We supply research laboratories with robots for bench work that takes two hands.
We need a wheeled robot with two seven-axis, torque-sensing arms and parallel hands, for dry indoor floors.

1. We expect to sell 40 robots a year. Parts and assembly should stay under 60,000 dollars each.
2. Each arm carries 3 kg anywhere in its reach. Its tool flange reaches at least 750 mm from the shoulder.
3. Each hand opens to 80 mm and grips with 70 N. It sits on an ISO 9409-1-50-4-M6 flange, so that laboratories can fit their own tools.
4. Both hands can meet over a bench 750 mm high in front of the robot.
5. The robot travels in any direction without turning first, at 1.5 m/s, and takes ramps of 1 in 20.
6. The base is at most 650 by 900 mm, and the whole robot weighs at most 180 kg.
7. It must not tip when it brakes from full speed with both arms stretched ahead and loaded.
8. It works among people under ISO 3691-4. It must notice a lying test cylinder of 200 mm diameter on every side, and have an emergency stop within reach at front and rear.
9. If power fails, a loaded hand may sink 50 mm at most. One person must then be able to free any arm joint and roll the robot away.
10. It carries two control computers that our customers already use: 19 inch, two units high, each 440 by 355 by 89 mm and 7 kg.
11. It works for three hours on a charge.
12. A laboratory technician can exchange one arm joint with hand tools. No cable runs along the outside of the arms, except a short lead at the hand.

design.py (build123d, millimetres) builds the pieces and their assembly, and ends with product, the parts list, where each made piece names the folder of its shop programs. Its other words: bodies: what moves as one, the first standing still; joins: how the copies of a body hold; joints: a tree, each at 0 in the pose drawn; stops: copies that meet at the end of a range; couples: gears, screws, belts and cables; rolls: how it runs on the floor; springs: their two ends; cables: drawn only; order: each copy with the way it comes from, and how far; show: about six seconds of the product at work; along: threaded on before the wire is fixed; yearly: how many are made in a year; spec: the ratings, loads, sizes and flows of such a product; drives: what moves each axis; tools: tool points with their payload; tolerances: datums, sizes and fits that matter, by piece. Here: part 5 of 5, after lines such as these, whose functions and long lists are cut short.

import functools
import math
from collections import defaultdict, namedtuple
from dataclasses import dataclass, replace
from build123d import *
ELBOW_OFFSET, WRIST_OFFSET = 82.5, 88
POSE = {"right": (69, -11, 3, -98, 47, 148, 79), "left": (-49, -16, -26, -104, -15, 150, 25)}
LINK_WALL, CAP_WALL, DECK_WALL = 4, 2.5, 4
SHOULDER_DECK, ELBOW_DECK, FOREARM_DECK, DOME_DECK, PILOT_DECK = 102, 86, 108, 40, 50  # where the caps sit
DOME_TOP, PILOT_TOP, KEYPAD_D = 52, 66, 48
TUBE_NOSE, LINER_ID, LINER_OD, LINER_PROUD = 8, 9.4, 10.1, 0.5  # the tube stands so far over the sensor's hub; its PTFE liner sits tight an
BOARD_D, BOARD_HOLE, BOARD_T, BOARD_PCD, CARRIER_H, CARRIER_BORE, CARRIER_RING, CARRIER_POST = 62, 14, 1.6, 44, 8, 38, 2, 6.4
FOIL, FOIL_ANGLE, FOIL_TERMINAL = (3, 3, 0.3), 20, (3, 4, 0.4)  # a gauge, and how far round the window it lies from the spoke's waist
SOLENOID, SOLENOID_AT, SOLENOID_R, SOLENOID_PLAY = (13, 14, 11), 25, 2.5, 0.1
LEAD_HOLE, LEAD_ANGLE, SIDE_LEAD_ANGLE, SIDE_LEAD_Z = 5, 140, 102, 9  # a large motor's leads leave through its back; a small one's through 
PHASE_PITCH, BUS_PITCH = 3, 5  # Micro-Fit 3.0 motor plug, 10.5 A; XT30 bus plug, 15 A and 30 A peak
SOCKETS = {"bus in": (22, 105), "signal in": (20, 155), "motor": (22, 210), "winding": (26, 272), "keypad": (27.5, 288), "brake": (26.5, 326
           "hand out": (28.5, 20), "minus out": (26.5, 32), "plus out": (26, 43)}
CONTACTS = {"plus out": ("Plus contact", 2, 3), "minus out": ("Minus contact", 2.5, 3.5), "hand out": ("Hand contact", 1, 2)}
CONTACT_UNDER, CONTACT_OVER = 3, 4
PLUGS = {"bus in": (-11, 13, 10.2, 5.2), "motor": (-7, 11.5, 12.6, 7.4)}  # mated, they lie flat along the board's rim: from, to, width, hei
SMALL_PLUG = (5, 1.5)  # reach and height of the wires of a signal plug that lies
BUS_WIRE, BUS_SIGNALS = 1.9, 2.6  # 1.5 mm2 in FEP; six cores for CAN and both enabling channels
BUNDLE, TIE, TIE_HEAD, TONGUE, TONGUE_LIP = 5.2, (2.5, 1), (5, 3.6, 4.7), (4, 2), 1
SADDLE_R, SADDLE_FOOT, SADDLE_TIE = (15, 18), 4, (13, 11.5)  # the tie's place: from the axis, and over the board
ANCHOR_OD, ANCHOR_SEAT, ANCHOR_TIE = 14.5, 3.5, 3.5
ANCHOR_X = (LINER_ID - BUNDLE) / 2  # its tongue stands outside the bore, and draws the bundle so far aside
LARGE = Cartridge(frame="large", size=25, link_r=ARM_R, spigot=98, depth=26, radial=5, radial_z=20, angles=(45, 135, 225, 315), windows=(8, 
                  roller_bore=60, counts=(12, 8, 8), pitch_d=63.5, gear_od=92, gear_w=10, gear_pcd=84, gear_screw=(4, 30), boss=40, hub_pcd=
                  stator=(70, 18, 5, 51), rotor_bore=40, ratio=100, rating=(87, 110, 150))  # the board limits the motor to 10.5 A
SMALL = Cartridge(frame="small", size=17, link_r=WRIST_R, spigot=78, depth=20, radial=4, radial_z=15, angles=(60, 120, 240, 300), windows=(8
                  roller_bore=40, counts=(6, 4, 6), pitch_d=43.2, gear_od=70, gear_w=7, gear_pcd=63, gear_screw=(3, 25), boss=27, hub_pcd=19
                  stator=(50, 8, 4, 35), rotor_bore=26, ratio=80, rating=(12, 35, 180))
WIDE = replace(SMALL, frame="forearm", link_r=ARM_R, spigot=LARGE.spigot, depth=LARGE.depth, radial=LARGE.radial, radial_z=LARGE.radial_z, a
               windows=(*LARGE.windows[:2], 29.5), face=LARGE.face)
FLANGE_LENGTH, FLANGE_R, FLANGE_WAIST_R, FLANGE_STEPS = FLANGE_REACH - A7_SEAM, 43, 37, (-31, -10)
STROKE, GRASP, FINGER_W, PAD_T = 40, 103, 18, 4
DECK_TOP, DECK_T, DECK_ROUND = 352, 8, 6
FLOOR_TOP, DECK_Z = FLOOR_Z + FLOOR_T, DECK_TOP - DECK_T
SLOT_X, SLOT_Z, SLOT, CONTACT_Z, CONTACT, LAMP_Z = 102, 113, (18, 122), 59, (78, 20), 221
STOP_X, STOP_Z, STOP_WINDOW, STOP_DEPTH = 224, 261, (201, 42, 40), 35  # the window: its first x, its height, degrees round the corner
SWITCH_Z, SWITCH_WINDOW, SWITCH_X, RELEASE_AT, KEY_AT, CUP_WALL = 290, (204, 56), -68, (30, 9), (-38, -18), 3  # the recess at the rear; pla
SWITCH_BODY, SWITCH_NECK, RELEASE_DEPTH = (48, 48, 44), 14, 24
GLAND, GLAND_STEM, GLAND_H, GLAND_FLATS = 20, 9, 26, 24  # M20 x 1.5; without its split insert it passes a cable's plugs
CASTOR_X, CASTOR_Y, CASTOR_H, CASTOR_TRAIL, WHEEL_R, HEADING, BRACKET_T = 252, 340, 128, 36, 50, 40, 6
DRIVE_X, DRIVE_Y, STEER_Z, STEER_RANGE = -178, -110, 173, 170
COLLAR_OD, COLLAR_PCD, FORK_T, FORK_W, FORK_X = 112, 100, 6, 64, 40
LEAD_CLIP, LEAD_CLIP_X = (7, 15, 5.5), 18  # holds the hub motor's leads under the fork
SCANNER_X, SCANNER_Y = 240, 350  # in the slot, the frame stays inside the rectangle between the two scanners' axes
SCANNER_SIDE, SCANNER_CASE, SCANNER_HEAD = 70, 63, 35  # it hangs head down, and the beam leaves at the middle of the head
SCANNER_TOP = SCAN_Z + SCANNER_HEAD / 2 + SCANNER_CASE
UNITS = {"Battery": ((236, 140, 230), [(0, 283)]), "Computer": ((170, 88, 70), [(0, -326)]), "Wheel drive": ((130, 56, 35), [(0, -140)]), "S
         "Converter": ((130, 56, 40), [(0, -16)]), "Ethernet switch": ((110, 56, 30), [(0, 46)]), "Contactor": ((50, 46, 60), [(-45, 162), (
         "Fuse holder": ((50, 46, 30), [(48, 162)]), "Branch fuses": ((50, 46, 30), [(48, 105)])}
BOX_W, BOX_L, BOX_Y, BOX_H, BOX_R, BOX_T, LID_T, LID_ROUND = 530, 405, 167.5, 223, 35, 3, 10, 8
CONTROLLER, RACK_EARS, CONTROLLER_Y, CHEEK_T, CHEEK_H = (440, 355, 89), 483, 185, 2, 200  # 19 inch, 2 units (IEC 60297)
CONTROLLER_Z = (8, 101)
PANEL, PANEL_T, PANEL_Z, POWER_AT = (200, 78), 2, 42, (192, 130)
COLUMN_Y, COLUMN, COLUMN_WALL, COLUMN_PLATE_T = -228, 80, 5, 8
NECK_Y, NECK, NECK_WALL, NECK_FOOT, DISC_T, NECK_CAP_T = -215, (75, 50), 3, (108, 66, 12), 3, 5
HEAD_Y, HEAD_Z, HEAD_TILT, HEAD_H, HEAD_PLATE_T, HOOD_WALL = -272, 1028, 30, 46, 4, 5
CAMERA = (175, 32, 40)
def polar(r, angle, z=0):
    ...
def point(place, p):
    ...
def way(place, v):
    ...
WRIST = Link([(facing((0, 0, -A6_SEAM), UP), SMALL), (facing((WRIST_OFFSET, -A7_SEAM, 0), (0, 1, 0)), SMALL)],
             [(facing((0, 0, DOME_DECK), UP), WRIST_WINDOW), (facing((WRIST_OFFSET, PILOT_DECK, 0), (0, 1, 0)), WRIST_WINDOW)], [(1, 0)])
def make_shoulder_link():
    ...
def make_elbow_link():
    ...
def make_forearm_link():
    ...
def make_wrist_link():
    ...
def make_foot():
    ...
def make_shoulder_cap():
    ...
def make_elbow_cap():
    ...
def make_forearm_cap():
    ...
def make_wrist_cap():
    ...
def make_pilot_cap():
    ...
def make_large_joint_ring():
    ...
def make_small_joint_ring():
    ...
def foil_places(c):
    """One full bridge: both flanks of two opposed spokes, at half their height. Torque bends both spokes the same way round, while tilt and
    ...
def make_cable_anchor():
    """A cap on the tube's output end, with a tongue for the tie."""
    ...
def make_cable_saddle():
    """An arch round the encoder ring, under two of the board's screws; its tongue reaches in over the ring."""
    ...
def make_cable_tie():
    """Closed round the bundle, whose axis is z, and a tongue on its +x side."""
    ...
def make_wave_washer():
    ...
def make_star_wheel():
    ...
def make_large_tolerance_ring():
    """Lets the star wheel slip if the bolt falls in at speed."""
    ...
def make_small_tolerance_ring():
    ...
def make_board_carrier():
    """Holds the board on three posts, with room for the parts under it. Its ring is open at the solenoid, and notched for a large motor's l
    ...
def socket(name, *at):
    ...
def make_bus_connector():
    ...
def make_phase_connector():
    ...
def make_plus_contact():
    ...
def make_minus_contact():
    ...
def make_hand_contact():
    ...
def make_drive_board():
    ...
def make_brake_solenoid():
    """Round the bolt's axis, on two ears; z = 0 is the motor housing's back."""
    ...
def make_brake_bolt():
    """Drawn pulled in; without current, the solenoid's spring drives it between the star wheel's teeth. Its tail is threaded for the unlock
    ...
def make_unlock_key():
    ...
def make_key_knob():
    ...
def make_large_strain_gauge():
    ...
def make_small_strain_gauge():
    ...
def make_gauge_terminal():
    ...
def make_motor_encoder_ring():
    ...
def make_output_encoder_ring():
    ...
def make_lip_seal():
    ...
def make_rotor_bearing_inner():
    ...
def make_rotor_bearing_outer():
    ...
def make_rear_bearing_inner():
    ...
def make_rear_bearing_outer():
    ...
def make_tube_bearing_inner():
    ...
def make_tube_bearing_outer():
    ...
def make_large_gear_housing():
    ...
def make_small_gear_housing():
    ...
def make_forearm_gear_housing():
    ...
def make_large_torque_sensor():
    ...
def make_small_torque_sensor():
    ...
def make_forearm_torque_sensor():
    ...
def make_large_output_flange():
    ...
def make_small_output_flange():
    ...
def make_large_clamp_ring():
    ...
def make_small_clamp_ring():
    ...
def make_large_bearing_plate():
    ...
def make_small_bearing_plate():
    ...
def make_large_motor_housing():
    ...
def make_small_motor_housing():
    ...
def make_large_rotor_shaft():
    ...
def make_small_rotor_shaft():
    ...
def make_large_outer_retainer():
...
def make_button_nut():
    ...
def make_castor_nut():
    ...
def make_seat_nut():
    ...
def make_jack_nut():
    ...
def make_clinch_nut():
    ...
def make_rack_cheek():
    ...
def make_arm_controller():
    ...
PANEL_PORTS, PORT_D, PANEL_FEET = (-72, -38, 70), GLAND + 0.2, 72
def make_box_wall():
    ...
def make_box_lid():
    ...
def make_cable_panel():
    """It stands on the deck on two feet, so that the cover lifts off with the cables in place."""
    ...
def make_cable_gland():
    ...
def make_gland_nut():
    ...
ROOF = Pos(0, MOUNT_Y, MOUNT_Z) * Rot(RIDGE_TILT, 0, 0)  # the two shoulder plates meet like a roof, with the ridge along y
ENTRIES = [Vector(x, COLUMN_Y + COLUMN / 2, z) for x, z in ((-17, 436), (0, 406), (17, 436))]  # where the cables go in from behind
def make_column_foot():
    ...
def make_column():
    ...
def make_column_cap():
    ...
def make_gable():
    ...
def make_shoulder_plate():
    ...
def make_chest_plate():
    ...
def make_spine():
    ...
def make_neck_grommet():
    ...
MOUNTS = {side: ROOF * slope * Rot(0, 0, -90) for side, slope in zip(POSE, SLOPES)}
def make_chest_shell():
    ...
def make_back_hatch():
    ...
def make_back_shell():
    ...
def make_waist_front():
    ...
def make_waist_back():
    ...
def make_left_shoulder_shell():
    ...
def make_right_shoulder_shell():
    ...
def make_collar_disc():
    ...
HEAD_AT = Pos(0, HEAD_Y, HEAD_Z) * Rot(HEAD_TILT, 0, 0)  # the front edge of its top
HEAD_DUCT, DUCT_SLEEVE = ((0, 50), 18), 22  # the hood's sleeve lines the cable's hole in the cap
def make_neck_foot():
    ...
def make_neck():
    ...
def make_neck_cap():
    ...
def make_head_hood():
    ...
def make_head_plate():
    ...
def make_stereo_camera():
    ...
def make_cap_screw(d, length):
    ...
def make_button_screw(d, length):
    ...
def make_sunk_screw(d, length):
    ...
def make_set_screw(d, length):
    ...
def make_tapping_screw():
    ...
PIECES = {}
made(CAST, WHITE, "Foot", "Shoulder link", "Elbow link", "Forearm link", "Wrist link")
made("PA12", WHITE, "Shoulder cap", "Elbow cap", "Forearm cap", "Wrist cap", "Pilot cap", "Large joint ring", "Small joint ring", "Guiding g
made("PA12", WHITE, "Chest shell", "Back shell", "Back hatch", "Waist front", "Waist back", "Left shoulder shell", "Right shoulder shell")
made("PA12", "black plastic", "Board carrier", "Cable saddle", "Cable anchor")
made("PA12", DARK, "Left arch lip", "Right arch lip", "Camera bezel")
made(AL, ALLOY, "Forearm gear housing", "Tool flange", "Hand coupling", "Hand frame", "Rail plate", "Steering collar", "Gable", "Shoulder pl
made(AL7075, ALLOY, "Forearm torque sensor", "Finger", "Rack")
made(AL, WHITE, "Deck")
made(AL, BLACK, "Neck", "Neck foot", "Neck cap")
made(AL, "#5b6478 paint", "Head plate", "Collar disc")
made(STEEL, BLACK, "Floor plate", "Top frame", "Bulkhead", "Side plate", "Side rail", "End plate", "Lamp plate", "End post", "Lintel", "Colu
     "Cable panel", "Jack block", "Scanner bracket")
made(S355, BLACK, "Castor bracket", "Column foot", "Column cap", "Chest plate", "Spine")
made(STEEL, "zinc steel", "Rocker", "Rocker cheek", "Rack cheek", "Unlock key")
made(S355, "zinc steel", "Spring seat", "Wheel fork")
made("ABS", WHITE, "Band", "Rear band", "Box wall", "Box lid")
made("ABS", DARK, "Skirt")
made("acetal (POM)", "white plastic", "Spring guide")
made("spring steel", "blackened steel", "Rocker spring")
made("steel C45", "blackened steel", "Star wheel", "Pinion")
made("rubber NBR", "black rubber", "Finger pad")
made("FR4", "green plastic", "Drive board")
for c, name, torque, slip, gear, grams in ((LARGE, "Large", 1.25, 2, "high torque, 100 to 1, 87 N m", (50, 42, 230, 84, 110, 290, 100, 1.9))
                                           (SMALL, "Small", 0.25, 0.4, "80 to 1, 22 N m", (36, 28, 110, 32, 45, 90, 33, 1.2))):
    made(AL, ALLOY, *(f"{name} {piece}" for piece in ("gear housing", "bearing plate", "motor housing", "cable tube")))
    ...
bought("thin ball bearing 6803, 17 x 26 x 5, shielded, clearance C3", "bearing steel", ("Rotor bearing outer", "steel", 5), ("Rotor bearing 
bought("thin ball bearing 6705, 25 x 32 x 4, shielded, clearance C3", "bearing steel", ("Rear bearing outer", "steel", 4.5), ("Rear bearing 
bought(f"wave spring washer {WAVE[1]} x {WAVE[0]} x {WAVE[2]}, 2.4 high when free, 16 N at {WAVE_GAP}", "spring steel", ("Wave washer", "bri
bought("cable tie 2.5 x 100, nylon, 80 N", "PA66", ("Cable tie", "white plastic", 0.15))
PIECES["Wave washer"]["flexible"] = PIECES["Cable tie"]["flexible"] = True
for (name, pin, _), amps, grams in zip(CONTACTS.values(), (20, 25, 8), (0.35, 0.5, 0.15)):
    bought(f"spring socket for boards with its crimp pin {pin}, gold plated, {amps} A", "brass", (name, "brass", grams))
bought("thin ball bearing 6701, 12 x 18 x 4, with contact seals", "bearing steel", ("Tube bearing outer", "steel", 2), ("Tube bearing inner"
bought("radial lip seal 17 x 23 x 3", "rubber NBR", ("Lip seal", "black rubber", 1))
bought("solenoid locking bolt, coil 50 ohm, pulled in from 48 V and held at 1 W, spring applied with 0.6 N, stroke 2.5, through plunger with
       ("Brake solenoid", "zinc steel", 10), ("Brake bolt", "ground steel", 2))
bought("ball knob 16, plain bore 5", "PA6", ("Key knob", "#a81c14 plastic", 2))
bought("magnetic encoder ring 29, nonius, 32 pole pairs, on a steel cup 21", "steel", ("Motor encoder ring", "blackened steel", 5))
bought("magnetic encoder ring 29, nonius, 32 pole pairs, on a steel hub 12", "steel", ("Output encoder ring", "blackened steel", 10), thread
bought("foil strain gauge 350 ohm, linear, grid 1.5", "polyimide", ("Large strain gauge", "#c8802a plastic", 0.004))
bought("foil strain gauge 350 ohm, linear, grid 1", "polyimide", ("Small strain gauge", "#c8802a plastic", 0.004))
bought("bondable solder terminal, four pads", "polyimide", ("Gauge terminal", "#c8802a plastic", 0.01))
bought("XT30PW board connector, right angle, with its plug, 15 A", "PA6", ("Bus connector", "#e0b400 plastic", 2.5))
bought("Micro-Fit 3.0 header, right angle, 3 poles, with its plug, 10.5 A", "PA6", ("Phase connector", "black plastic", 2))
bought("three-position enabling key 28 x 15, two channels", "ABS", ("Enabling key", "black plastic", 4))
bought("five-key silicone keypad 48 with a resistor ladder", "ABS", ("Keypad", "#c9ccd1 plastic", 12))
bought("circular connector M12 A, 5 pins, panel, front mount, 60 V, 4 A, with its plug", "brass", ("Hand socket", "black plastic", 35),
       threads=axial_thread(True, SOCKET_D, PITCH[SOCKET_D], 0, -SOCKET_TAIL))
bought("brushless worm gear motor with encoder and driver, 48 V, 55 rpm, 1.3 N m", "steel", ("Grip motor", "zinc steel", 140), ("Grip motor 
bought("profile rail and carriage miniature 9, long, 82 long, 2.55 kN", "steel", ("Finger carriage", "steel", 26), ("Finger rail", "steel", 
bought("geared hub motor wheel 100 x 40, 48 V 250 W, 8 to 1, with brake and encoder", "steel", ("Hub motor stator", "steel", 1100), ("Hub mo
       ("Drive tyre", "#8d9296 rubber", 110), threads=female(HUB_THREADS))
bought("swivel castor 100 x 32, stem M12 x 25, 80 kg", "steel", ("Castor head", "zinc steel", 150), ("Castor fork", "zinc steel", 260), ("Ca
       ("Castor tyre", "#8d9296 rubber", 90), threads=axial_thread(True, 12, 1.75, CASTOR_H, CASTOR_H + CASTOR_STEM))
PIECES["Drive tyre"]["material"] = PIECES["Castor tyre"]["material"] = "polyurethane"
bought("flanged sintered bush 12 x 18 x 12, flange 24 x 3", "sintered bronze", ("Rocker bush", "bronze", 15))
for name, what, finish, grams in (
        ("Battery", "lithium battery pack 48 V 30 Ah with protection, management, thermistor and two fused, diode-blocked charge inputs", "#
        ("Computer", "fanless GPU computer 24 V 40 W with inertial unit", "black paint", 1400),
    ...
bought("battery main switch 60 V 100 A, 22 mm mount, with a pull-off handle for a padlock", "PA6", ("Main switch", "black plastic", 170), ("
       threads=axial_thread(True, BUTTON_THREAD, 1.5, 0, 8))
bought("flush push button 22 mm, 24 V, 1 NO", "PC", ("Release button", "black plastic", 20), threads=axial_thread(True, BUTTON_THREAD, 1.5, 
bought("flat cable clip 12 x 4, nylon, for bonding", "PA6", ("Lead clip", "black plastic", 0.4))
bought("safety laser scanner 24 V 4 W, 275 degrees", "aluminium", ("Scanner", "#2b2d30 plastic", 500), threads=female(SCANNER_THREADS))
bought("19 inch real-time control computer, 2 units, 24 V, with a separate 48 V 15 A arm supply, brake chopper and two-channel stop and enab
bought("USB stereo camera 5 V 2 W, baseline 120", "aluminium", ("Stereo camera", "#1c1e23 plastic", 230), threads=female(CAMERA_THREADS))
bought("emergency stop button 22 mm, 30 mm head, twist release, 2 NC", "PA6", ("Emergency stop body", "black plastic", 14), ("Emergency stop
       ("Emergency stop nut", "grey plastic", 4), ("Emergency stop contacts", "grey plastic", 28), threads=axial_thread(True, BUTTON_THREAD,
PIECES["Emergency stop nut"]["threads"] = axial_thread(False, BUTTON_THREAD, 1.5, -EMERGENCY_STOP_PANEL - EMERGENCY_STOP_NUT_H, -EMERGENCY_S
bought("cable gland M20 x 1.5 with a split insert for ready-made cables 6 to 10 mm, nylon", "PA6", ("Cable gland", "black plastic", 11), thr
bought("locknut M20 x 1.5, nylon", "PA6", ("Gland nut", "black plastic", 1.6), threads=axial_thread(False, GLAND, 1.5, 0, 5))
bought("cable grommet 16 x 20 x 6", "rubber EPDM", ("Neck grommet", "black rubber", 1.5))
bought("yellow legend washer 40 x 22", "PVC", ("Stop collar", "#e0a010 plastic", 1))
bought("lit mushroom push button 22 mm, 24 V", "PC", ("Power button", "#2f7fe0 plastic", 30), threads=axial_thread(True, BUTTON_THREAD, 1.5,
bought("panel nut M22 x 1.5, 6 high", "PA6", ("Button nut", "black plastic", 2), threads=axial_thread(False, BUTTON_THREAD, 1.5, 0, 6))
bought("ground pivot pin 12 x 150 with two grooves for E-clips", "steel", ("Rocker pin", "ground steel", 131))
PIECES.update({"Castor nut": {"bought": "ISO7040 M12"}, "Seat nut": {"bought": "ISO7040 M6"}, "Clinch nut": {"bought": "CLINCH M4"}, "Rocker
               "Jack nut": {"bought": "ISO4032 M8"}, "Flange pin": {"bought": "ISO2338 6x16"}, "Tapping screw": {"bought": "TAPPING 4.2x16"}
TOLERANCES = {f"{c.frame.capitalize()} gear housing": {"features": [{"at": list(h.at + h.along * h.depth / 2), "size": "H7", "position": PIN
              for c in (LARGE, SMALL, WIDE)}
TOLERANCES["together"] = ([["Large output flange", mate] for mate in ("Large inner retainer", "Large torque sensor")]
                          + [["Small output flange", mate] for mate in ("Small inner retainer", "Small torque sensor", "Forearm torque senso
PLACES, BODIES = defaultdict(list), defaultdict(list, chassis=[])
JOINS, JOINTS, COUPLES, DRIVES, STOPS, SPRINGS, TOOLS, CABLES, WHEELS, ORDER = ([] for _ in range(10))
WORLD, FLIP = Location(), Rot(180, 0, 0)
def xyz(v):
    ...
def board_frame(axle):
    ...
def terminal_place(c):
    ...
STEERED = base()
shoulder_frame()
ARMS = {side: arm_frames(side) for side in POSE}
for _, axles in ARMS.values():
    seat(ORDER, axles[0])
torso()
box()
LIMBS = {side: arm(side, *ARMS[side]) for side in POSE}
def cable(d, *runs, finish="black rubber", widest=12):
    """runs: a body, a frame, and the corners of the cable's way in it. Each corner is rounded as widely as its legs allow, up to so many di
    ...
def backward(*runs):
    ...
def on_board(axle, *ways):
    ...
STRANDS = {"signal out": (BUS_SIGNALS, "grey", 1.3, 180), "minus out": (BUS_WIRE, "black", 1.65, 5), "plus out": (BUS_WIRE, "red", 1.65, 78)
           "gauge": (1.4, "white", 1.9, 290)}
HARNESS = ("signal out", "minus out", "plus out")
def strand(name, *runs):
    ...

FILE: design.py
def through_joint(axle, name, beyond=2.5):
    """From a socket over the saddle into the hollow shaft, in which the cable twists, and so far past the anchor's tie."""
    _, _, r, angle = STRANDS[name]
    place, end = polar(r, angle), socket(name, 0, 0, CONTACT_OVER * (name in CONTACTS))
    high = BOARD_T + SADDLE_TIE[1] - place.X
    aside = [(max(end.X, SADDLE_TIE[0] + 9), place.Y, high)] if abs(end.Y) > BUNDLE else []
    tied_at = way(axle.out.inverse() * board_frame(axle), place) + Vector(ANCHOR_X, 0, axle.c.tube_top)
    return (on_board(axle, end, (end.X, end.Y, high), *aside, (place.X, place.Y, high), (place.X, place.Y, -8)),
            (axle.out_body, axle.out, tied_at - Vector(0, 0, TUBE_NOSE), tied_at + Vector(0, 0, ANCHOR_TIE + beyond)))


def inlet(axle, name, rise=0, reach=0):
    """The last stretch to a board's plugs, which lie flat; rise: from how far over the board it comes."""
    if name == "signal out":
        end, corner = (socket("signal in", SMALL_PLUG[0] + k, 0, SMALL_PLUG[1]) for k in (0, 8 + reach))
    else:
        _, back, _, high = PLUGS["bus in"]
        end, corner = (socket("bus in", BUS_PITCH * (-0.5 if name == "plus out" else 0.5), back + k, high / 2) for k in (0, 7 + 1.7 * reach))
    return on_board(axle, *[corner + Vector(0, 0, rise)] * bool(rise), corner, end)


def turns(r, z0, z1, start, count):
    """The corners of a service loop, a quarter turn apart."""
    return [polar(r * math.sqrt(2), start + 90 * k, z0 + (z1 - z0) * k / (count - 1)) for k in range(count)]


def motor_leads(axle):
    """The three phases and the thermistor's lead, which are potted in their hole."""
    c, rim = axle.c, BOARD_D / 2 + 2
    winding, side = c.back - CARRIER_H - (c.rotor_end + 2 - c.stator[2]), -CARRIER_H - SIDE_LEAD_Z

    def to_rim(angle, under, at):
        if c is LARGE:
            return *(polar(c.winding_r, -LEAD_ANGLE, z) + polar(1.4, angle) for z in (winding, under)), (at.X, at.Y, under)
        y, z, _ = polar(1.4, angle - 30)
        return *(point(Rot(0, 0, -SIDE_LEAD_ANGLE), (x, y, side + z)) for x in (c.stator[0] / 2 - 2, rim - z)), (at.X, at.Y, -2.5)

    for k, colour in zip((-1, 0, 1), ("brown", "black", "grey")):
        x = PHASE_PITCH * k
        at = socket("motor", x, math.sqrt((rim + max(k, 0)) ** 2 - (SOCKETS["motor"][0] + x) ** 2), 3)
        cable(1.5, on_board(axle, *to_rim(300 - 90 * k, -4.8, at), at, socket("motor", x, PLUGS["motor"][1], 3)), finish=f"{colour} plastic", widest=3)
    at = polar(rim + 0.2, SOCKETS["winding"][1], 10)
    cable(1.2, on_board(axle, *to_rim(120, -3.4, at), at, socket("winding", 0, 0, at.Z - BOARD_T), socket("winding", 0, 0)), finish="white plastic", widest=3)


def joint_leads(axle):
    c = axle.c
    motor_leads(axle)
    for y, colour in ((-0.6, "red"), (0.6, "black")):
        at = socket("brake", BOARD_D / 2 + 2 - SOCKETS["brake"][0], y, 8)
        cable(1, on_board(axle, (at.X + y, -SOLENOID[1] / 2, -3.5), (at.X, at.Y, -3.5), at, socket("brake", 0, y, 8), socket("brake", 0, y)), finish=f"{colour} plastic")
    pads, solder = axle.out * terminal_place(c), FOIL_TERMINAL[2]
    loop, tube = through_joint(axle, "gauge", 6)
    strand("gauge", loop, tube, (axle.out_body, pads, (0, 0, tube[-1].Z - c.depth), (0, 0, solder)))
    for place, (x, y) in zip(foil_places(c), ((-1, -1.4), (1, -1.4), (1, 1.4), (-1, 1.4))):
        wall, over = c.windows[1] / 2 - FOIL[2], 2.5 - x / 2
        cable(0.5, (axle.out_body, axle.out * place, (wall, 0, FOIL[1] / 2), (wall, 0, (c.depth - c.sensor_z) / 2 + over)),
              (axle.out_body, axle.out, polar(c.windows[2] + 3 + x, 90 + 30 * y, c.depth + over)), (axle.out_body, pads, (x, y, over), (x, y, solder)), finish="copper", widest=3)

def arm_cables(side):
    axles, (places, flange) = ARMS[side][1], LIMBS[side]
    # The way through each link, how its three strands lie side by side, and the last stretch to the next board. The loop in link 2 lets A3 be plugged before it is seated.
    routes = ((((0, 0, -125), (0, 90, -52)), (-3, 0, 0), {}),
              (((0, 78, 0), (0, 78, 36), (36, 70, 24), (36, 62, -22), (-30, 54, -22), (-30, 46, 26), (22, 46, 26), (14, 70, -66)), (1.7, 1.7, 1.7), {"rise": 20}),
              (((-ELBOW_OFFSET, 0, -70), (-54, 35, -48)), (2.1, 0, -2.1), {"rise": -22, "reach": 9}),
              (((0, 52, 0), (-40, 52, -40), (-ELBOW_OFFSET, 0, -66)), (2.1, 0, -2.1), None),
              (((0, 60, -146), (0, 82, -115), (0, 86, -68), (0, 96, -50)), (-3, 0, 0), {}),
              (((ANCHOR_X, 0, 29), (28, 0, 27), (46, 30, 12)), (0, 0, -3), {}))
    for k, (place, (ways, aside, last), near, far) in enumerate(zip(places, routes, axles, axles[1:]), 1):
        for n, name in enumerate(HARNESS, -1):
            start = backward(inlet(near, name, 16)) if near.c is WIDE else through_joint(near, name)
            end = backward(*through_joint(far, name)) if last is None else [inlet(far, name, **last)]
            strand(name, *start, (f"{side} link {k}", place, *(Vector(p) + Vector(aside) * n for p in ways)), *end)
    for axle in axles:
        joint_leads(axle)
    wrist, tool, cups = axles[6], axles[6].out_body, SOCKET_TAIL - SOCKET_SEAT
    for name, x in (("hand out", -2), ("minus out", 2)):
        strand(name, *through_joint(wrist, name, 10), (tool, flange, (x, cups + 8, SOCKET_Z), (x, cups, SOCKET_Z)))
    loop, tube = through_joint(wrist, "signal out")
    strand("signal out", loop, tube)
    sheath_end = (*tube[:2], tube[-1], tube[-1] + Vector(0, 0, 6))
    cable(1.4, sheath_end, (tool, flange, (0, cups, SOCKET_Z - 2)), finish="green plastic")
    for h in KEY_WAYS:
        cable(1.6, sheath_end, (tool, flange, h.at + h.along * 16, h.at - h.along * (KEY_WAY_END - FLANGE_WAIST_R)), finish="yellow plastic", widest=3)
    cable(3.4, (tool, flange, (0, -SOCKET_SEAT - SOCKET_PLUG[1], SOCKET_Z), (0, HAND_LEAD_Y, SOCKET_Z), (0, HAND_LEAD_Y, 17), (23, HAND_LEAD_Y, 17), (23, -50, 17), (8, -20, 28)))
    cable(1.4, on_board(wrist, socket("keypad", 0, 0), socket("keypad", 0, 0, 11)), (wrist.case_body, places[5] * WRIST.decks[1][0], (14, 0, 0), (14, 0, PILOT_TOP - PILOT_DECK - CAP_WALL - 2)), finish="white plastic")


def terminal(name, x, y, z, copy=0):
    """From the top of a unit up to the height at which the cable runs."""
    size, places = UNITS[name]
    return "chassis", Pos(places[copy]) * Pos(x, y), (0, 0, FLOOR_TOP + size[2]), (0, 0, z)


def fixed_run(*ways, frame=WORLD):
    return "chassis", frame, *ways


def gland(at, out):
    """The straight stretch through a gland, from inside to outside."""
    return [Vector(at) + Vector(out) * k for k in (-GLAND_STEM, GLAND_H)]


POWER, MINUS, LOW, DATA, SAFE = (f"{colour} plastic" for colour in ("red", "black", "blue", "green", "yellow"))
MAIN_CORE = 6.5  # 10 mm2


def bridge(d, a, b, z, finish):
    """From unit to unit: name, x and y on its top, and which copy."""
    cable(d, terminal(*a[:3], z, *a[3:]), *backward(terminal(*b[:3], z, *b[3:])), finish=finish)


def supply_cables():
    (_, long, _), ((_, y),) = UNITS["Battery"]
    poles, studs = y - long / 2, SWITCH_AT * Pos(SWITCH_X, 0, -SWITCH_NECK - SWITCH_BODY[2])
    for x, finish in ((-6, POWER), (-18, MINUS)):
        cable(MAIN_CORE, terminal("Fuse holder", x, 16, 110), fixed_run((UNITS["Fuse holder"][1][0][0] + x, poles, 110)), finish=finish)
    cable(MAIN_CORE, terminal("Fuse holder", 18, 14, SWITCH_Z), fixed_run((-12, 0, -50), (-12, 0, 0), frame=studs), finish=POWER)
    cable(MAIN_CORE, terminal("Contactor", 12, 14, SWITCH_Z), fixed_run((12, 0, -40), (12, 0, 0), frame=studs), finish=POWER)
    bridge(MAIN_CORE, ("Contactor", -12, -8), ("Contactor", -12, 0, 1), 120, POWER)
    bridge(MAIN_CORE, ("Contactor", 12, 4, 1), ("Branch fuses", -19, 4), 120, POWER)
    bridge(MAIN_CORE, ("Contactor", 12, 4), ("Fuse holder", -18, 0), 120, POWER)
    bridge(MAIN_CORE, ("Fuse holder", -6, -2), ("Branch fuses", -6, 14), 90, MINUS)
    bridge(6, ("Fuse holder", 20, -12), ("Converter", 58, 20), 150, POWER)
    bridge(10, ("Branch fuses", 18, -16), ("Wheel drive", 58, 18), 205, POWER)
    bridge(5, ("Converter", 20, -18), ("Computer", 20, 30), 140, LOW)
    bridge(5, ("Converter", 46, -14), ("Safety controller", 46, 18), 110, LOW)
    bridge(5, ("Converter", 32, -18), ("Wheel drive", 32, 18), 125, LOW)
    bridge(5, ("Converter", 44, 14), ("Ethernet switch", 44, -18), 90, LOW)
    cable(8, fixed_run((26, -385, CONTACT_Z + 14), (26, -385, 162), (0, -250, 162), (0, poles, 162)), finish=POWER)
    cable(8, fixed_run((-26, 385, CONTACT_Z + 14), (-26, 385, 150), (-26, y + long / 2, 150)), finish=POWER)


def control_cables():
    front = CONTROLLER_Y - CONTROLLER[1] / 2
    bridge(5, ("Safety controller", -50, 22), ("Contactor", -22, -18, 1), 108, SAFE)
    bridge(5, ("Safety controller", -42, 22), ("Contactor", 2, -18), 136, SAFE)
    bridge(5, ("Safety controller", -8, -20), ("Wheel drive", -8, 10), 110, SAFE)
    bridge(5, ("Ethernet switch", -33, -18), ("Computer", -33, 30), 130, DATA)
    bridge(5, ("Ethernet switch", -25, -18), ("Wheel drive", -25, 10), 120, DATA)
    bridge(5, ("Ethernet switch", -17, -18), ("Safety controller", -17, 22), 108, DATA)
    for s, z in zip((-1, 1), CONTROLLER_Z):
        for d, start, rise, (x, y), up, finish in ((7, ("Branch fuses", 6 * s - 14, -14), 195, (50 * s, -19), 60, POWER), (5, ("Converter", 9 * s, 6), 220, (37 * s, -12), 20, LOW),
                                                   (4.5, ("Ethernet switch", 8 * s, 10), 180, (9 * s, -8), 25, DATA), (4.5, ("Safety controller", 8 * s, 20), 200, (9 * s, -20), 45, SAFE)):
            cable(d, terminal(*start, rise), fixed_run((x, y, 300), (x, y, DECK_TOP + z + up), (x, front, DECK_TOP + z + up)), finish=finish)
    under_lid = DECK_TOP + BOX_H - 21
    for k, angle, finish in ((0, 235, POWER), (3, 215, LOW)):  # the loop lets the cover be lifted and the button unplugged
        cable(2, terminal("Safety controller", 13 + k, 8, 220), fixed_run((0, -26 + k, 300), (0, -26 + k, under_lid), (100, -26 + k, under_lid), (100, -26 + k, 420), (160, -26 + k, 420),
                                                                         (160, -26 + k, under_lid), Vector(*POWER_AT, under_lid) + polar(9.5, angle)), finish=finish)
    cable(4, terminal("Wheel drive", -60, 20, 280), fixed_run((-60, 280, 280)), fixed_run((0, 0, -30), (0, 0, 0), frame=SWITCH_AT * Pos(*RELEASE_AT, -RELEASE_DEPTH)), finish=LOW)
    for s, turn in zip((1, -1), HALF_TURNS):
        cable(4, terminal("Safety controller", 51 * s, -10, 272), fixed_run((95, -270, 272), (STOP_X, -270, STOP_Z), point(STOP_AT, (0, 0, -46)), frame=turn), finish=SAFE)
        cable(5, terminal("Safety controller", -41 * s, 2, 270), fixed_run((-105, -280, 270), *((-228, y, SCANNER_TOP - 15) for y in (-280, SCANNER_SIDE / 2 - SCANNER_Y)), frame=turn), finish=SAFE)
        for x, finish in ((-2, POWER), (-5, LOW)):
            cable(2, terminal("Safety controller", x * s, -12, 264), fixed_run((x, -357, 264), (x, -357, LAMP_Z), (x, -379, LAMP_Z), frame=turn), finish=finish, widest=3)
        for k in (-1, 1):
            cable(4, terminal("Computer", 70 * k, -20 * s, 130), fixed_run(*[(100 * k, -240, 130), (100 * k, 150, 130), (122 * k, 200, 130)] * (s < 0), (126 * k + 8 * k * (s > 0), -346 * s, 130), (126 * k + 8 * k * (s > 0), -384 * s, 130),
                                                                           ((SLOT_X + 12) * k, -384 * s, 130)))


def wheel_cables():
    for s, (axle, heading, _) in zip((1, -1), STEERED):
        strand("signal out", terminal("Wheel drive", -44 * s, 20, 304), inlet(axle, "signal out", 50))
        for name, y in (("minus out", 0), ("plus out", 4)):
            strand(name, terminal("Branch fuses", 19 - 3 * s, 6 + y, 276 + y), inlet(axle, name, 21 + y))
        # The hub motor's phases and its cable for encoder and brake: diameter, colour, place in the tube, place in the clip
        for d, colour, x, y, flat in ((3.6, "orange", 0, -2, -3.6), (BUS_WIRE, "brown", -2.2, 0.6, -0.4), (BUS_WIRE, "black", 0, 1.4, 1.8), (BUS_WIRE, "grey", -1.2, 3.4, 4)):
            top, low = 320 + 1.5 * flat, FORK_TOP - FORK_T - LEAD_CLIP[2] / 2
            cable(d, terminal("Wheel drive", -52 * s, -14 + 1.5 * flat, top), (axle.case_body, heading, (x, y, top), (x, y, STEER_Z - SMALL.tube_end)),
                  (axle.out_body, heading, (x, y, STEER_Z - 20), (0, flat, low), (31, flat, low), (31, flat, WHEEL_R + 25)), finish=f"{colour} plastic", widest=3)
        motor_leads(axle)


def deck_cables():
    front, wall, port_z = CONTROLLER_Y - CONTROLLER[1] / 2, BOX_Y - BOX_L / 2, DECK_TOP + PANEL_Z
    coil = [p for k, left in enumerate((-215, -195, -180, -160)) for p in ((left, -72 - 12 * k, 358), (left, -75 - 12 * k, 495), (left + 125, -78 - 12 * k, 495), (left + 125, -81 - 12 * k, 358))]
    for side, s, port, loops in (("right", -1, PANEL_PORTS[0], coil[:-2] + [(-70, -114, 495), ENTRIES[0] + Vector(0, 76)]),
                                 ("left", 1, PANEL_PORTS[2], [(20, -76, 485), (150, -85, 485), (150, -100, 358), (10, -105, 358), ENTRIES[2] + Vector(0, 76)])):
        cable(9, fixed_run((port + 80 * s, front - 4.5, DECK_TOP + CONTROLLER_Z[s > 0] + 45), (port, 2, port_z), *gland((port, wall, port_z), AHEAD), (port, -96, port_z), *loops,
                           *gland(ENTRIES[1 + s], ASTERN)[::-1], ENTRIES[1 + s] - Vector(0, COLUMN / 2), (18 * s, COLUMN_Y, 486), (18 * s, -203, 570)),
              fixed_run((18 * s, -4, -39), frame=ROOF), fixed_run((0, 0, 0), frame=MOUNTS[side]))
        first = ARMS[side][1][0]
        for n, name in enumerate(HARNESS, -1):  # the loop in the foot lets A1 be plugged before it is seated
            strand(name, fixed_run(polar(2, 120 * n), polar(2, 120 * n, 8), frame=MOUNTS[side]), on_board(first, *turns(32 + 3 * n, 36, 24, 190, 4)), inlet(first, name, 20))
    slack = [(x, -56 + k * 0.7, z) for k, (x, z) in enumerate(((-130, 356), (-278, 356), (-274, 470), (-150, 540), (-130, 356), (-265, 356), (-265, 465), (-140, 475), (-140, 356), (-345, 356), (-405, 480),
                                                               (-150, 520), (-150, 480), (-335, 395), (-350, 500), (-260, 640)))]
    cable(6, terminal("Computer", -46, 30, 210), fixed_run((-46, -2, 250), (-46, -2, 330), (PANEL_PORTS[1], -2, port_z), *gland((PANEL_PORTS[1], wall, port_z), AHEAD), (PANEL_PORTS[1], -88, port_z), *slack,
                                                            (0, -55, 540), ENTRIES[1] + Vector(0, 60), *gland(ENTRIES[1], ASTERN)[::-1], ENTRIES[1] - Vector(0, COLUMN / 2), (0, COLUMN_Y, 470), (0, -212, 580), (0, -255, 700), (0, NECK_Y, 780), (0, NECK_Y, 930), (0, -198, 1000)),
          fixed_run((*HEAD_DUCT[0], -HEAD_H / 2), (0, CAMERA[1] + 1, -HEAD_H / 2), frame=HEAD_AT))


supply_cables()
control_cables()
wheel_cables()
deck_cables()
for side in POSE:
    arm_cables(side)

def copies(piece, name):
    return [place * piece for place in PLACES[name]]


if __name__ == "__main__":
    assembly = Compound(children=[
        *copies(make_floor_plate(), "Floor plate"),  # Floor plate
        *copies(make_bulkhead(), "Bulkhead"),  # Bulkhead
        *copies(make_rocker_bracket(), "Rocker bracket"),  # Rocker bracket
        *copies(make_rocker_stop(), "Rocker stop"),  # Rocker stop
        *copies(make_castor_bracket(), "Castor bracket"),  # Castor bracket
        *copies(make_side_plate(), "Side plate"),  # Side plate
        *copies(make_side_rail(), "Side rail"),  # Side rail
        *copies(make_end_post(), "End post"),  # End post
        *copies(make_lintel(), "Lintel"),  # Lintel
        *copies(make_column_bearer(), "Column bearer"),  # Column bearer
        *copies(make_top_frame(), "Top frame"),  # Top frame
        *copies(make_battery(), "Battery"),  # Battery
        *copies(make_cap_screw(5, 8), "Cap screw M5x8"),  # Cap screw M5x8
        *copies(make_computer(), "Computer"),  # Computer
        *copies(make_wheel_drive(), "Wheel drive"),  # Wheel drive
        *copies(make_safety_controller(), "Safety controller"),  # Safety controller
        *copies(make_converter(), "Converter"),  # Converter
        *copies(make_ethernet_switch(), "Ethernet switch"),  # Ethernet switch
        *copies(make_contactor(), "Contactor"),  # Contactor
        *copies(make_fuse_holder(), "Fuse holder"),  # Fuse holder
        *copies(make_branch_fuses(), "Branch fuses"),  # Branch fuses
        *copies(make_rocker(), "Rocker"),  # Rocker
        *copies(make_rocker_cheek(), "Rocker cheek"),  # Rocker cheek
        *copies(make_rocker_bush(), "Rocker bush"),  # Rocker bush
        *copies(make_steering_collar(), "Steering collar"),  # Steering collar
        *copies(make_small_gear_housing(), "Small gear housing"),  # Small gear housing
        *copies(make_small_output_flange(), "Small output flange"),  # Small output flange
        *copies(make_small_roller_outer(), "Small roller outer"),  # Small roller outer
        *copies(make_small_roller_inner(), "Small roller inner"),  # Small roller inner
        *copies(make_small_outer_retainer(), "Small outer retainer"),  # Small outer retainer
        *copies(make_sunk_screw(3, 8), "Sunk screw M3x8"),  # Sunk screw M3x8
        *copies(make_small_inner_retainer(), "Small inner retainer"),  # Small inner retainer
        *copies(make_small_flexspline(), "Small flexspline"),  # Small flexspline
        *copies(make_small_clamp_ring(), "Small clamp ring"),  # Small clamp ring
        *copies(make_small_torque_sensor(), "Small torque sensor"),  # Small torque sensor
        *copies(make_small_strain_gauge(), "Small strain gauge"),  # Small strain gauge
        *copies(make_gauge_terminal(), "Gauge terminal"),  # Gauge terminal
        *copies(make_cap_screw(4, 30), "Cap screw M4x30"),  # Cap screw M4x30
        *copies(make_cap_screw(4, 35), "Cap screw M4x35"),  # Cap screw M4x35
        *copies(make_small_cable_tube(), "Small cable tube"),  # Small cable tube
        *copies(make_small_circular_spline(), "Small circular spline"),  # Small circular spline
        *copies(make_small_rotor_shaft(), "Small rotor shaft"),  # Small rotor shaft
        *copies(make_small_rotor(), "Small rotor"),  # Small rotor
        *copies(make_rotor_bearing_outer(), "Rotor bearing outer"),  # Rotor bearing outer
        *copies(make_rotor_bearing_inner(), "Rotor bearing inner"),  # Rotor bearing inner
        *copies(make_rear_bearing_outer(), "Rear bearing outer"),  # Rear bearing outer
        *copies(make_rear_bearing_inner(), "Rear bearing inner"),  # Rear bearing inner
        *copies(make_tube_bearing_outer(), "Tube bearing outer"),  # Tube bearing outer
        *copies(make_tube_bearing_inner(), "Tube bearing inner"),  # Tube bearing inner
        *copies(make_small_bearing_plate(), "Small bearing plate"),  # Small bearing plate
        *copies(make_lip_seal(), "Lip seal"),  # Lip seal
        *copies(make_small_wave_generator(), "Small wave generator"),  # Small wave generator
        *copies(make_set_screw(3, 4), "Set screw M3x4"),  # Set screw M3x4
        *copies(make_small_motor_housing(), "Small motor housing"),  # Small motor housing
        *copies(make_small_stator(), "Small stator"),  # Small stator
        *copies(make_cap_screw(3, 25), "Cap screw M3x25"),  # Cap screw M3x25
        *copies(make_small_tolerance_ring(), "Small tolerance ring"),  # Small tolerance ring
        *copies(make_star_wheel(), "Star wheel"),  # Star wheel
        *copies(make_motor_encoder_ring(), "Motor encoder ring"),  # Motor encoder ring
        *copies(make_output_encoder_ring(), "Output encoder ring"),  # Output encoder ring
        *copies(make_board_carrier(), "Board carrier"),  # Board carrier
        *copies(make_brake_solenoid(), "Brake solenoid"),  # Brake solenoid
        *copies(make_brake_bolt(), "Brake bolt"),  # Brake bolt
        *copies(make_drive_board(), "Drive board"),  # Drive board
        *copies(make_bus_connector(), "Bus connector"),  # Bus connector
        *copies(make_phase_connector(), "Phase connector"),  # Phase connector
        *copies(make_cap_screw(2.5, 16), "Cap screw M2.5x16"),  # Cap screw M2.5x16
        *copies(make_cable_saddle(), "Cable saddle"),  # Cable saddle
        *copies(make_cable_anchor(), "Cable anchor"),  # Cable anchor
        *copies(make_cable_tie(), "Cable tie"),  # Cable tie
        *copies(make_wave_washer(), "Wave washer"),  # Wave washer
        *copies(make_plus_contact(), "Plus contact"),  # Plus contact
        *copies(make_minus_contact(), "Minus contact"),  # Minus contact
        *copies(make_hand_contact(), "Hand contact"),  # Hand contact
        *copies(make_cap_screw(2.5, 6), "Cap screw M2.5x6"),  # Cap screw M2.5x6
        *copies(make_cap_screw(2.5, 20), "Cap screw M2.5x20"),  # Cap screw M2.5x20
        *copies(make_large_bearing_shim(), "Large bearing shim"),  # Large bearing shim
        *copies(make_large_tube_liner(), "Large tube liner"),  # Large tube liner
        *copies(make_large_hub_pin(), "Large hub pin"),  # Large hub pin
        *copies(make_large_gear_pin(), "Large gear pin"),  # Large gear pin
        *copies(make_small_bearing_shim(), "Small bearing shim"),  # Small bearing shim
        *copies(make_small_tube_liner(), "Small tube liner"),  # Small tube liner
        *copies(make_small_hub_pin(), "Small hub pin"),  # Small hub pin
        *copies(make_small_gear_pin(), "Small gear pin"),  # Small gear pin
        *copies(make_sunk_screw(4, 12), "Sunk screw M4x12"),  # Sunk screw M4x12
        *copies(make_small_joint_ring(), "Small joint ring"),  # Small joint ring
        *copies(make_tool_flange(), "Tool flange"),  # Tool flange
        *copies(make_wheel_fork(), "Wheel fork"),  # Wheel fork
        *copies(make_lead_clip(), "Lead clip"),  # Lead clip
        *copies(make_button_screw(6, 16), "Button screw M6x16"),  # Button screw M6x16
        *copies(make_hub_motor_stator(), "Hub motor stator"),  # Hub motor stator
        *copies(make_hub_motor_wheel(), "Hub motor wheel"),  # Hub motor wheel
        *copies(make_drive_tyre(), "Drive tyre"),  # Drive tyre
        *copies(make_cap_screw(5, 10), "Cap screw M5x10"),  # Cap screw M5x10
        *copies(make_rocker_pin(), "Rocker pin"),  # Rocker pin
        *copies(make_rocker_clip(), "Rocker clip"),  # Rocker clip
        *copies(make_spring_seat(), "Spring seat"),  # Spring seat
        *copies(make_spring_guide(), "Spring guide"),  # Spring guide
        *copies(make_cap_screw(6, 16), "Cap screw M6x16"),  # Cap screw M6x16
        *copies(make_rocker_spring(), "Rocker spring"),  # Rocker spring
        *copies(make_seat_nut(), "Seat nut"),  # Seat nut
        *copies(make_end_plate(), "End plate"),  # End plate
        *copies(make_lamp_plate(), "Lamp plate"),  # Lamp plate
        *copies(make_depth_camera(), "Depth camera"),  # Depth camera
        *copies(make_cap_screw(3, 5), "Cap screw M3x5"),  # Cap screw M3x5
        *copies(make_charging_contact(), "Charging contact"),  # Charging contact
        *copies(make_signal_lamp(), "Signal lamp"),  # Signal lamp
        *copies(make_scanner(), "Scanner"),  # Scanner
        *copies(make_scanner_bracket(), "Scanner bracket"),  # Scanner bracket
        *copies(make_jack_block(), "Jack block"),  # Jack block
        *copies(make_jack_nut(), "Jack nut"),  # Jack nut
        *copies(make_skirt(), "Skirt"),  # Skirt
        *copies(make_camera_bezel(), "Camera bezel"),  # Camera bezel
        *copies(make_left_arch_lip(), "Left arch lip"),  # Left arch lip
        *copies(make_right_arch_lip(), "Right arch lip"),  # Right arch lip
        *copies(make_castor_head(), "Castor head"),  # Castor head
        *copies(make_castor_fork(), "Castor fork"),  # Castor fork
        *copies(make_castor_wheel(), "Castor wheel"),  # Castor wheel
        *copies(make_castor_tyre(), "Castor tyre"),  # Castor tyre
        *copies(make_castor_nut(), "Castor nut"),  # Castor nut
        *copies(make_band(), "Band"),  # Band
        *copies(make_rear_band(), "Rear band"),  # Rear band
        *copies(make_switch_cup(), "Switch cup"),  # Switch cup
        *copies(make_main_switch(), "Main switch"),  # Main switch
        *copies(make_main_switch_handle(), "Main switch handle"),  # Main switch handle
        *copies(make_release_button(), "Release button"),  # Release button
        *copies(make_unlock_key(), "Unlock key"),  # Unlock key
        *copies(make_key_knob(), "Key knob"),  # Key knob
        *copies(make_stop_cup(), "Stop cup"),  # Stop cup
        *copies(make_stop_collar(), "Stop collar"),  # Stop collar
        *copies(make_emergency_stop_body(), "Emergency stop body"),  # Emergency stop body
        *copies(make_emergency_stop_head(), "Emergency stop head"),  # Emergency stop head
        *copies(make_emergency_stop_nut(), "Emergency stop nut"),  # Emergency stop nut
        *copies(make_emergency_stop_contacts(), "Emergency stop contacts"),  # Emergency stop contacts
        *copies(make_deck(), "Deck"),  # Deck
        *copies(make_sunk_screw(5, 16), "Sunk screw M5x16"),  # Sunk screw M5x16
        *copies(make_column(), "Column"),  # Column
        *copies(make_column_foot(), "Column foot"),  # Column foot
        *copies(make_column_cap(), "Column cap"),  # Column cap
        *copies(make_cable_gland(), "Cable gland"),  # Cable gland
        *copies(make_gable(), "Gable"),  # Gable
        *copies(make_cap_screw(6, 20), "Cap screw M6x20"),  # Cap screw M6x20
        *copies(make_cap_screw(8, 35), "Cap screw M8x35"),  # Cap screw M8x35
        *copies(make_shoulder_plate(), "Shoulder plate"),  # Shoulder plate
        *copies(make_cap_screw(6, 25), "Cap screw M6x25"),  # Cap screw M6x25
        *copies(make_flange_pin(), "Flange pin"),  # Flange pin
        *copies(make_foot(), "Foot"),  # Foot
        *copies(make_cap_screw(8, 20), "Cap screw M8x20"),  # Cap screw M8x20
        *copies(make_large_gear_housing(), "Large gear housing"),  # Large gear housing
        *copies(make_large_output_flange(), "Large output flange"),  # Large output flange
        *copies(make_large_roller_outer(), "Large roller outer"),  # Large roller outer
        *copies(make_large_roller_inner(), "Large roller inner"),  # Large roller inner
        *copies(make_large_outer_retainer(), "Large outer retainer"),  # Large outer retainer
        *copies(make_large_inner_retainer(), "Large inner retainer"),  # Large inner retainer
        *copies(make_large_flexspline(), "Large flexspline"),  # Large flexspline
        *copies(make_large_clamp_ring(), "Large clamp ring"),  # Large clamp ring
        *copies(make_large_torque_sensor(), "Large torque sensor"),  # Large torque sensor
        *copies(make_large_strain_gauge(), "Large strain gauge"),  # Large strain gauge
        *copies(make_cap_screw(6, 35), "Cap screw M6x35"),  # Cap screw M6x35
        *copies(make_large_cable_tube(), "Large cable tube"),  # Large cable tube
        *copies(make_large_circular_spline(), "Large circular spline"),  # Large circular spline
        *copies(make_large_rotor_shaft(), "Large rotor shaft"),  # Large rotor shaft
        *copies(make_large_rotor(), "Large rotor"),  # Large rotor
        *copies(make_large_bearing_plate(), "Large bearing plate"),  # Large bearing plate
        *copies(make_large_wave_generator(), "Large wave generator"),  # Large wave generator
        *copies(make_large_motor_housing(), "Large motor housing"),  # Large motor housing
        *copies(make_large_stator(), "Large stator"),  # Large stator
        *copies(make_large_tolerance_ring(), "Large tolerance ring"),  # Large tolerance ring
        *copies(make_sunk_screw(5, 12), "Sunk screw M5x12"),  # Sunk screw M5x12
        *copies(make_large_joint_ring(), "Large joint ring"),  # Large joint ring
        *copies(make_chest_plate(), "Chest plate"),  # Chest plate
        *copies(make_button_screw(5, 12), "Button screw M5x12"),  # Button screw M5x12
        *copies(make_spine(), "Spine"),  # Spine
        *copies(make_neck_grommet(), "Neck grommet"),  # Neck grommet
        *copies(make_waist_back(), "Waist back"),  # Waist back
        *copies(make_button_screw(4, 8), "Button screw M4x8"),  # Button screw M4x8
        *copies(make_waist_front(), "Waist front"),  # Waist front
        *copies(make_tapping_screw(), "Tapping screw"),  # Tapping screw
        *copies(make_collar_disc(), "Collar disc"),  # Collar disc
        *copies(make_neck(), "Neck"),  # Neck
        *copies(make_neck_foot(), "Neck foot"),  # Neck foot
        *copies(make_neck_cap(), "Neck cap"),  # Neck cap
        *copies(make_cap_screw(5, 20), "Cap screw M5x20"),  # Cap screw M5x20
        *copies(make_chest_shell(), "Chest shell"),  # Chest shell
        *copies(make_back_shell(), "Back shell"),  # Back shell
        *copies(make_back_hatch(), "Back hatch"),  # Back hatch
        *copies(make_left_shoulder_shell(), "Left shoulder shell"),  # Left shoulder shell
        *copies(make_cap_screw(4, 10), "Cap screw M4x10"),  # Cap screw M4x10
        *copies(make_right_shoulder_shell(), "Right shoulder shell"),  # Right shoulder shell
        *copies(make_head_hood(), "Head hood"),  # Head hood
        *copies(make_stereo_camera(), "Stereo camera"),  # Stereo camera
        *copies(make_cap_screw(3, 8), "Cap screw M3x8"),  # Cap screw M3x8
        *copies(make_head_plate(), "Head plate"),  # Head plate
        *copies(make_sunk_screw(4, 50), "Sunk screw M4x50"),  # Sunk screw M4x50
        *copies(make_rack_cheek(), "Rack cheek"),  # Rack cheek
        *copies(make_clinch_nut(), "Clinch nut"),  # Clinch nut
        *copies(make_arm_controller(), "Arm controller"),  # Arm controller
        *copies(make_box_wall(), "Box wall"),  # Box wall
        *copies(make_box_lid(), "Box lid"),  # Box lid
        *copies(make_cable_panel(), "Cable panel"),  # Cable panel
        *copies(make_gland_nut(), "Gland nut"),  # Gland nut
        *copies(make_power_button(), "Power button"),  # Power button
        *copies(make_button_nut(), "Button nut"),  # Button nut
        *copies(make_shoulder_link(), "Shoulder link"),  # Shoulder link
        *copies(make_elbow_link(), "Elbow link"),  # Elbow link
        *copies(make_forearm_link(), "Forearm link"),  # Forearm link
        *copies(make_forearm_gear_housing(), "Forearm gear housing"),  # Forearm gear housing
        *copies(make_forearm_torque_sensor(), "Forearm torque sensor"),  # Forearm torque sensor
        *copies(make_wrist_link(), "Wrist link"),  # Wrist link
        *copies(make_shoulder_cap(), "Shoulder cap"),  # Shoulder cap
        *copies(make_elbow_cap(), "Elbow cap"),  # Elbow cap
        *copies(make_forearm_cap(), "Forearm cap"),  # Forearm cap
        *copies(make_wrist_cap(), "Wrist cap"),  # Wrist cap
        *copies(make_pilot_cap(), "Pilot cap"),  # Pilot cap
        *copies(make_keypad(), "Keypad"),  # Keypad
        *copies(make_guiding_grip(), "Guiding grip"),  # Guiding grip
        *copies(make_enabling_key(), "Enabling key"),  # Enabling key
        *copies(make_cap_screw(5, 12), "Cap screw M5x12"),  # Cap screw M5x12
        *copies(make_hand_socket(), "Hand socket"),  # Hand socket
        *copies(make_hand_coupling(), "Hand coupling"),  # Hand coupling
        *copies(make_hand_frame(), "Hand frame"),  # Hand frame
        *copies(make_button_screw(6, 25), "Button screw M6x25"),  # Button screw M6x25
        *copies(make_rail_plate(), "Rail plate"),  # Rail plate
        *copies(make_grip_motor(), "Grip motor"),  # Grip motor
        *copies(make_grip_motor_shaft(), "Grip motor shaft"),  # Grip motor shaft
        *copies(make_button_screw(3, 8), "Button screw M3x8"),  # Button screw M3x8
        *copies(make_pinion(), "Pinion"),  # Pinion
        *copies(make_set_screw(4, 4), "Set screw M4x4"),  # Set screw M4x4
        *copies(make_finger_rail(), "Finger rail"),  # Finger rail
        *copies(make_cap_screw(3, 6), "Cap screw M3x6"),  # Cap screw M3x6
        *copies(make_finger_carriage(), "Finger carriage"),  # Finger carriage
        *copies(make_rack(), "Rack"),  # Rack
        *copies(make_button_screw(4, 10), "Button screw M4x10"),  # Button screw M4x10
        *copies(make_finger(), "Finger"),  # Finger
        *copies(make_sunk_screw(3, 10), "Sunk screw M3x10"),  # Sunk screw M3x10
        *copies(make_finger_pad(), "Finger pad"),  # Finger pad
        *copies(make_hand_shell(), "Hand shell"),  # Hand shell
        *copies(make_cap_screw(3, 10), "Cap screw M3x10"),  # Cap screw M3x10
    ])


def reach(right, left, grip):
    """Both arms at these angles of their controllers, and the hands shut so far."""
    move = {f"{side} A{k}": angle - now for side, angles in (("right", right), ("left", left)) for k, (angle, now) in enumerate(zip(angles, POSE[side]), 1)}
    return {**move, "right grip": grip, "left grip": grip}


product = {
    "name": "Two-arm mobile manipulator",
    "yearly": 40,

    "pieces": PIECES,
    "bodies": BODIES,
    "joins": JOINS,
    "joints": JOINTS,
    "couples": COUPLES,
    "stops": STOPS,
    "springs": SPRINGS,
    "drives": DRIVES,
    "tools": TOOLS,
    # The 6.5 cores (10 mm2) and those under 2.5 across are single wires; all others, and the leads of gauges, thermistors and keys, are sheathed and carry both poles.
    # Rails: battery 48 V 30 Ah, through the 60 A fuse and the main switch, which cuts off all that follows; no mains on board.
    #   It is charged from either docking contact (20 A, cable 8), which its diodes keep dead.
    #   48 V drives, behind two 80 A contactors in series and the branch fuses: wheel drive (30 A, 2 x 4 mm2, cable 10), each arm (15 A, 2 x 1.5 mm2, cable 7),
    #     both steering boards (5 A, wires 1.9).
    #   24 V 15 A, from the converter behind the 10 A fuse (cable 6), ahead of the contactors, each outlet fused at 5 A (cables 5): computer, safety controller, Ethernet switch,
    #     and the logic of both arm controllers and the wheel drive, which so run on through a stop.
    #   5 V 2 A, from the computer's USB ports: five cameras (cables 4 and 6). On each drive board, 5 V 1 A for the encoders, and from it 3.3 V 0.5 A twice: for drive processor, CAN and gauges, and for the monitor.
    # Arm bus: controller, cable 9 up the column to A1's board, then from board to board through each hollow shaft: two wires of 1.5 mm2 from single pins to an XT30 plug (15 A, 720 W),
    #   and six cores (cable 2.6) for CAN FD at 5 Mbit/s and both enabling channels. One large joint at full torque and speed takes 7 A; the controller keeps the arm's sum under 15 A,
    #   and its chopper takes the braking energy. Each lead is threaded with its pins first, and then tied at both ends of the shaft; that from A4 to A5 has pins at both ends.
    #   The grip motor has its own driver and encoder, on the lead from the hand socket (cable 3.4), which A7's board fuses at 2 A; it ends the CAN line, as each steering board ends its own.
    # In each of the 16 joints: motor on the board's three-phase bridge (J3, 10.5 A, three wires 1.5), and its thermistor (J7, cable 1.2); each encoder ring is read by a chip on its own side of the board.
    #   In the arms also: brake solenoid on its two switches (J4, 0.96 A for 30 ms, then 0.14 A, two wires 1); four gauges as one bridge on its converter (J5, cable 1.4). Keypad: J6 of A7's board (cable 1.4).
    # Hub motors: the wheel drive's two axes (15 A each), by three wires of 1.5 mm2 and a cable 3.6 for encoder and brake through the steering shaft.
    # Stop buttons (cables 4), scanners (cables 5), power button and lamps (two wires 2 each): the safety controller. The enabling keys (cables 1.6) reach it on their own four cores,
    #   through the arm and its controller's stop cable (4.5). A scanner or a key asks for a braked stop over that cable and the wheel drive's (5).
    #   The safety controller watches the standstill on two channels: in each joint the drive processor reports the motor's encoder and the monitor the output's, and either alone takes off the torque and drops the brake.
    #   A stop button, or a stop that fails, also takes the wheel drive's torque off and opens both contactors (a cable 5 each, with its mirror contact) once the braking time is over;
    #   all brakes then fall in. The unlock key pulls an arm joint's bolt without current, and the release button (cable 4) lifts the wheel brakes from the 24 V rail.
    #   The steering has no brake; two jack screws in the wheel arches lift the drive wheels for towing.
    # The only fans are inside the arm controllers.
    "cables": CABLES,
    # The tyres brake at 1.25 m/s2 at most; with both arms out and loaded, its rear castors stay down to 1.7 and it tips at 3.2.
    "rolls": {"along": xyz(polar(1, HEADING - 90)), "wheels": WHEELS},
    "order": ORDER,
    "tolerances": TOLERANCES,
    "show": [{"move": {"roll": 300}, "seconds": 1},
             {"move": reach((5, 25, 15, -95, 10, 130, 20), (-5, 25, -15, -95, -10, 130, 70), 0), "seconds": 1.6},
             {"move": {"right grip": 200, "left grip": 200}, "seconds": 0.7},
             {"move": {**reach((35, -30, -40, -135, 70, 105, 110), (-35, -30, 40, -135, -70, 105, -20), 200), "roll": 0}, "seconds": 1.6},
             {"move": {**reach(*POSE.values(), 0), "front steering": 90, "rear steering": 90}, "seconds": 1.4}],
    "spec": {"grams": 160000,
             "volts": 48, "work": [{"drive": f"{side} grip", "by": "motor", "out": f"{side} finger 1", "travel": STROKE, "newtons": 70, "rated": 1300} for side in POSE]},
}
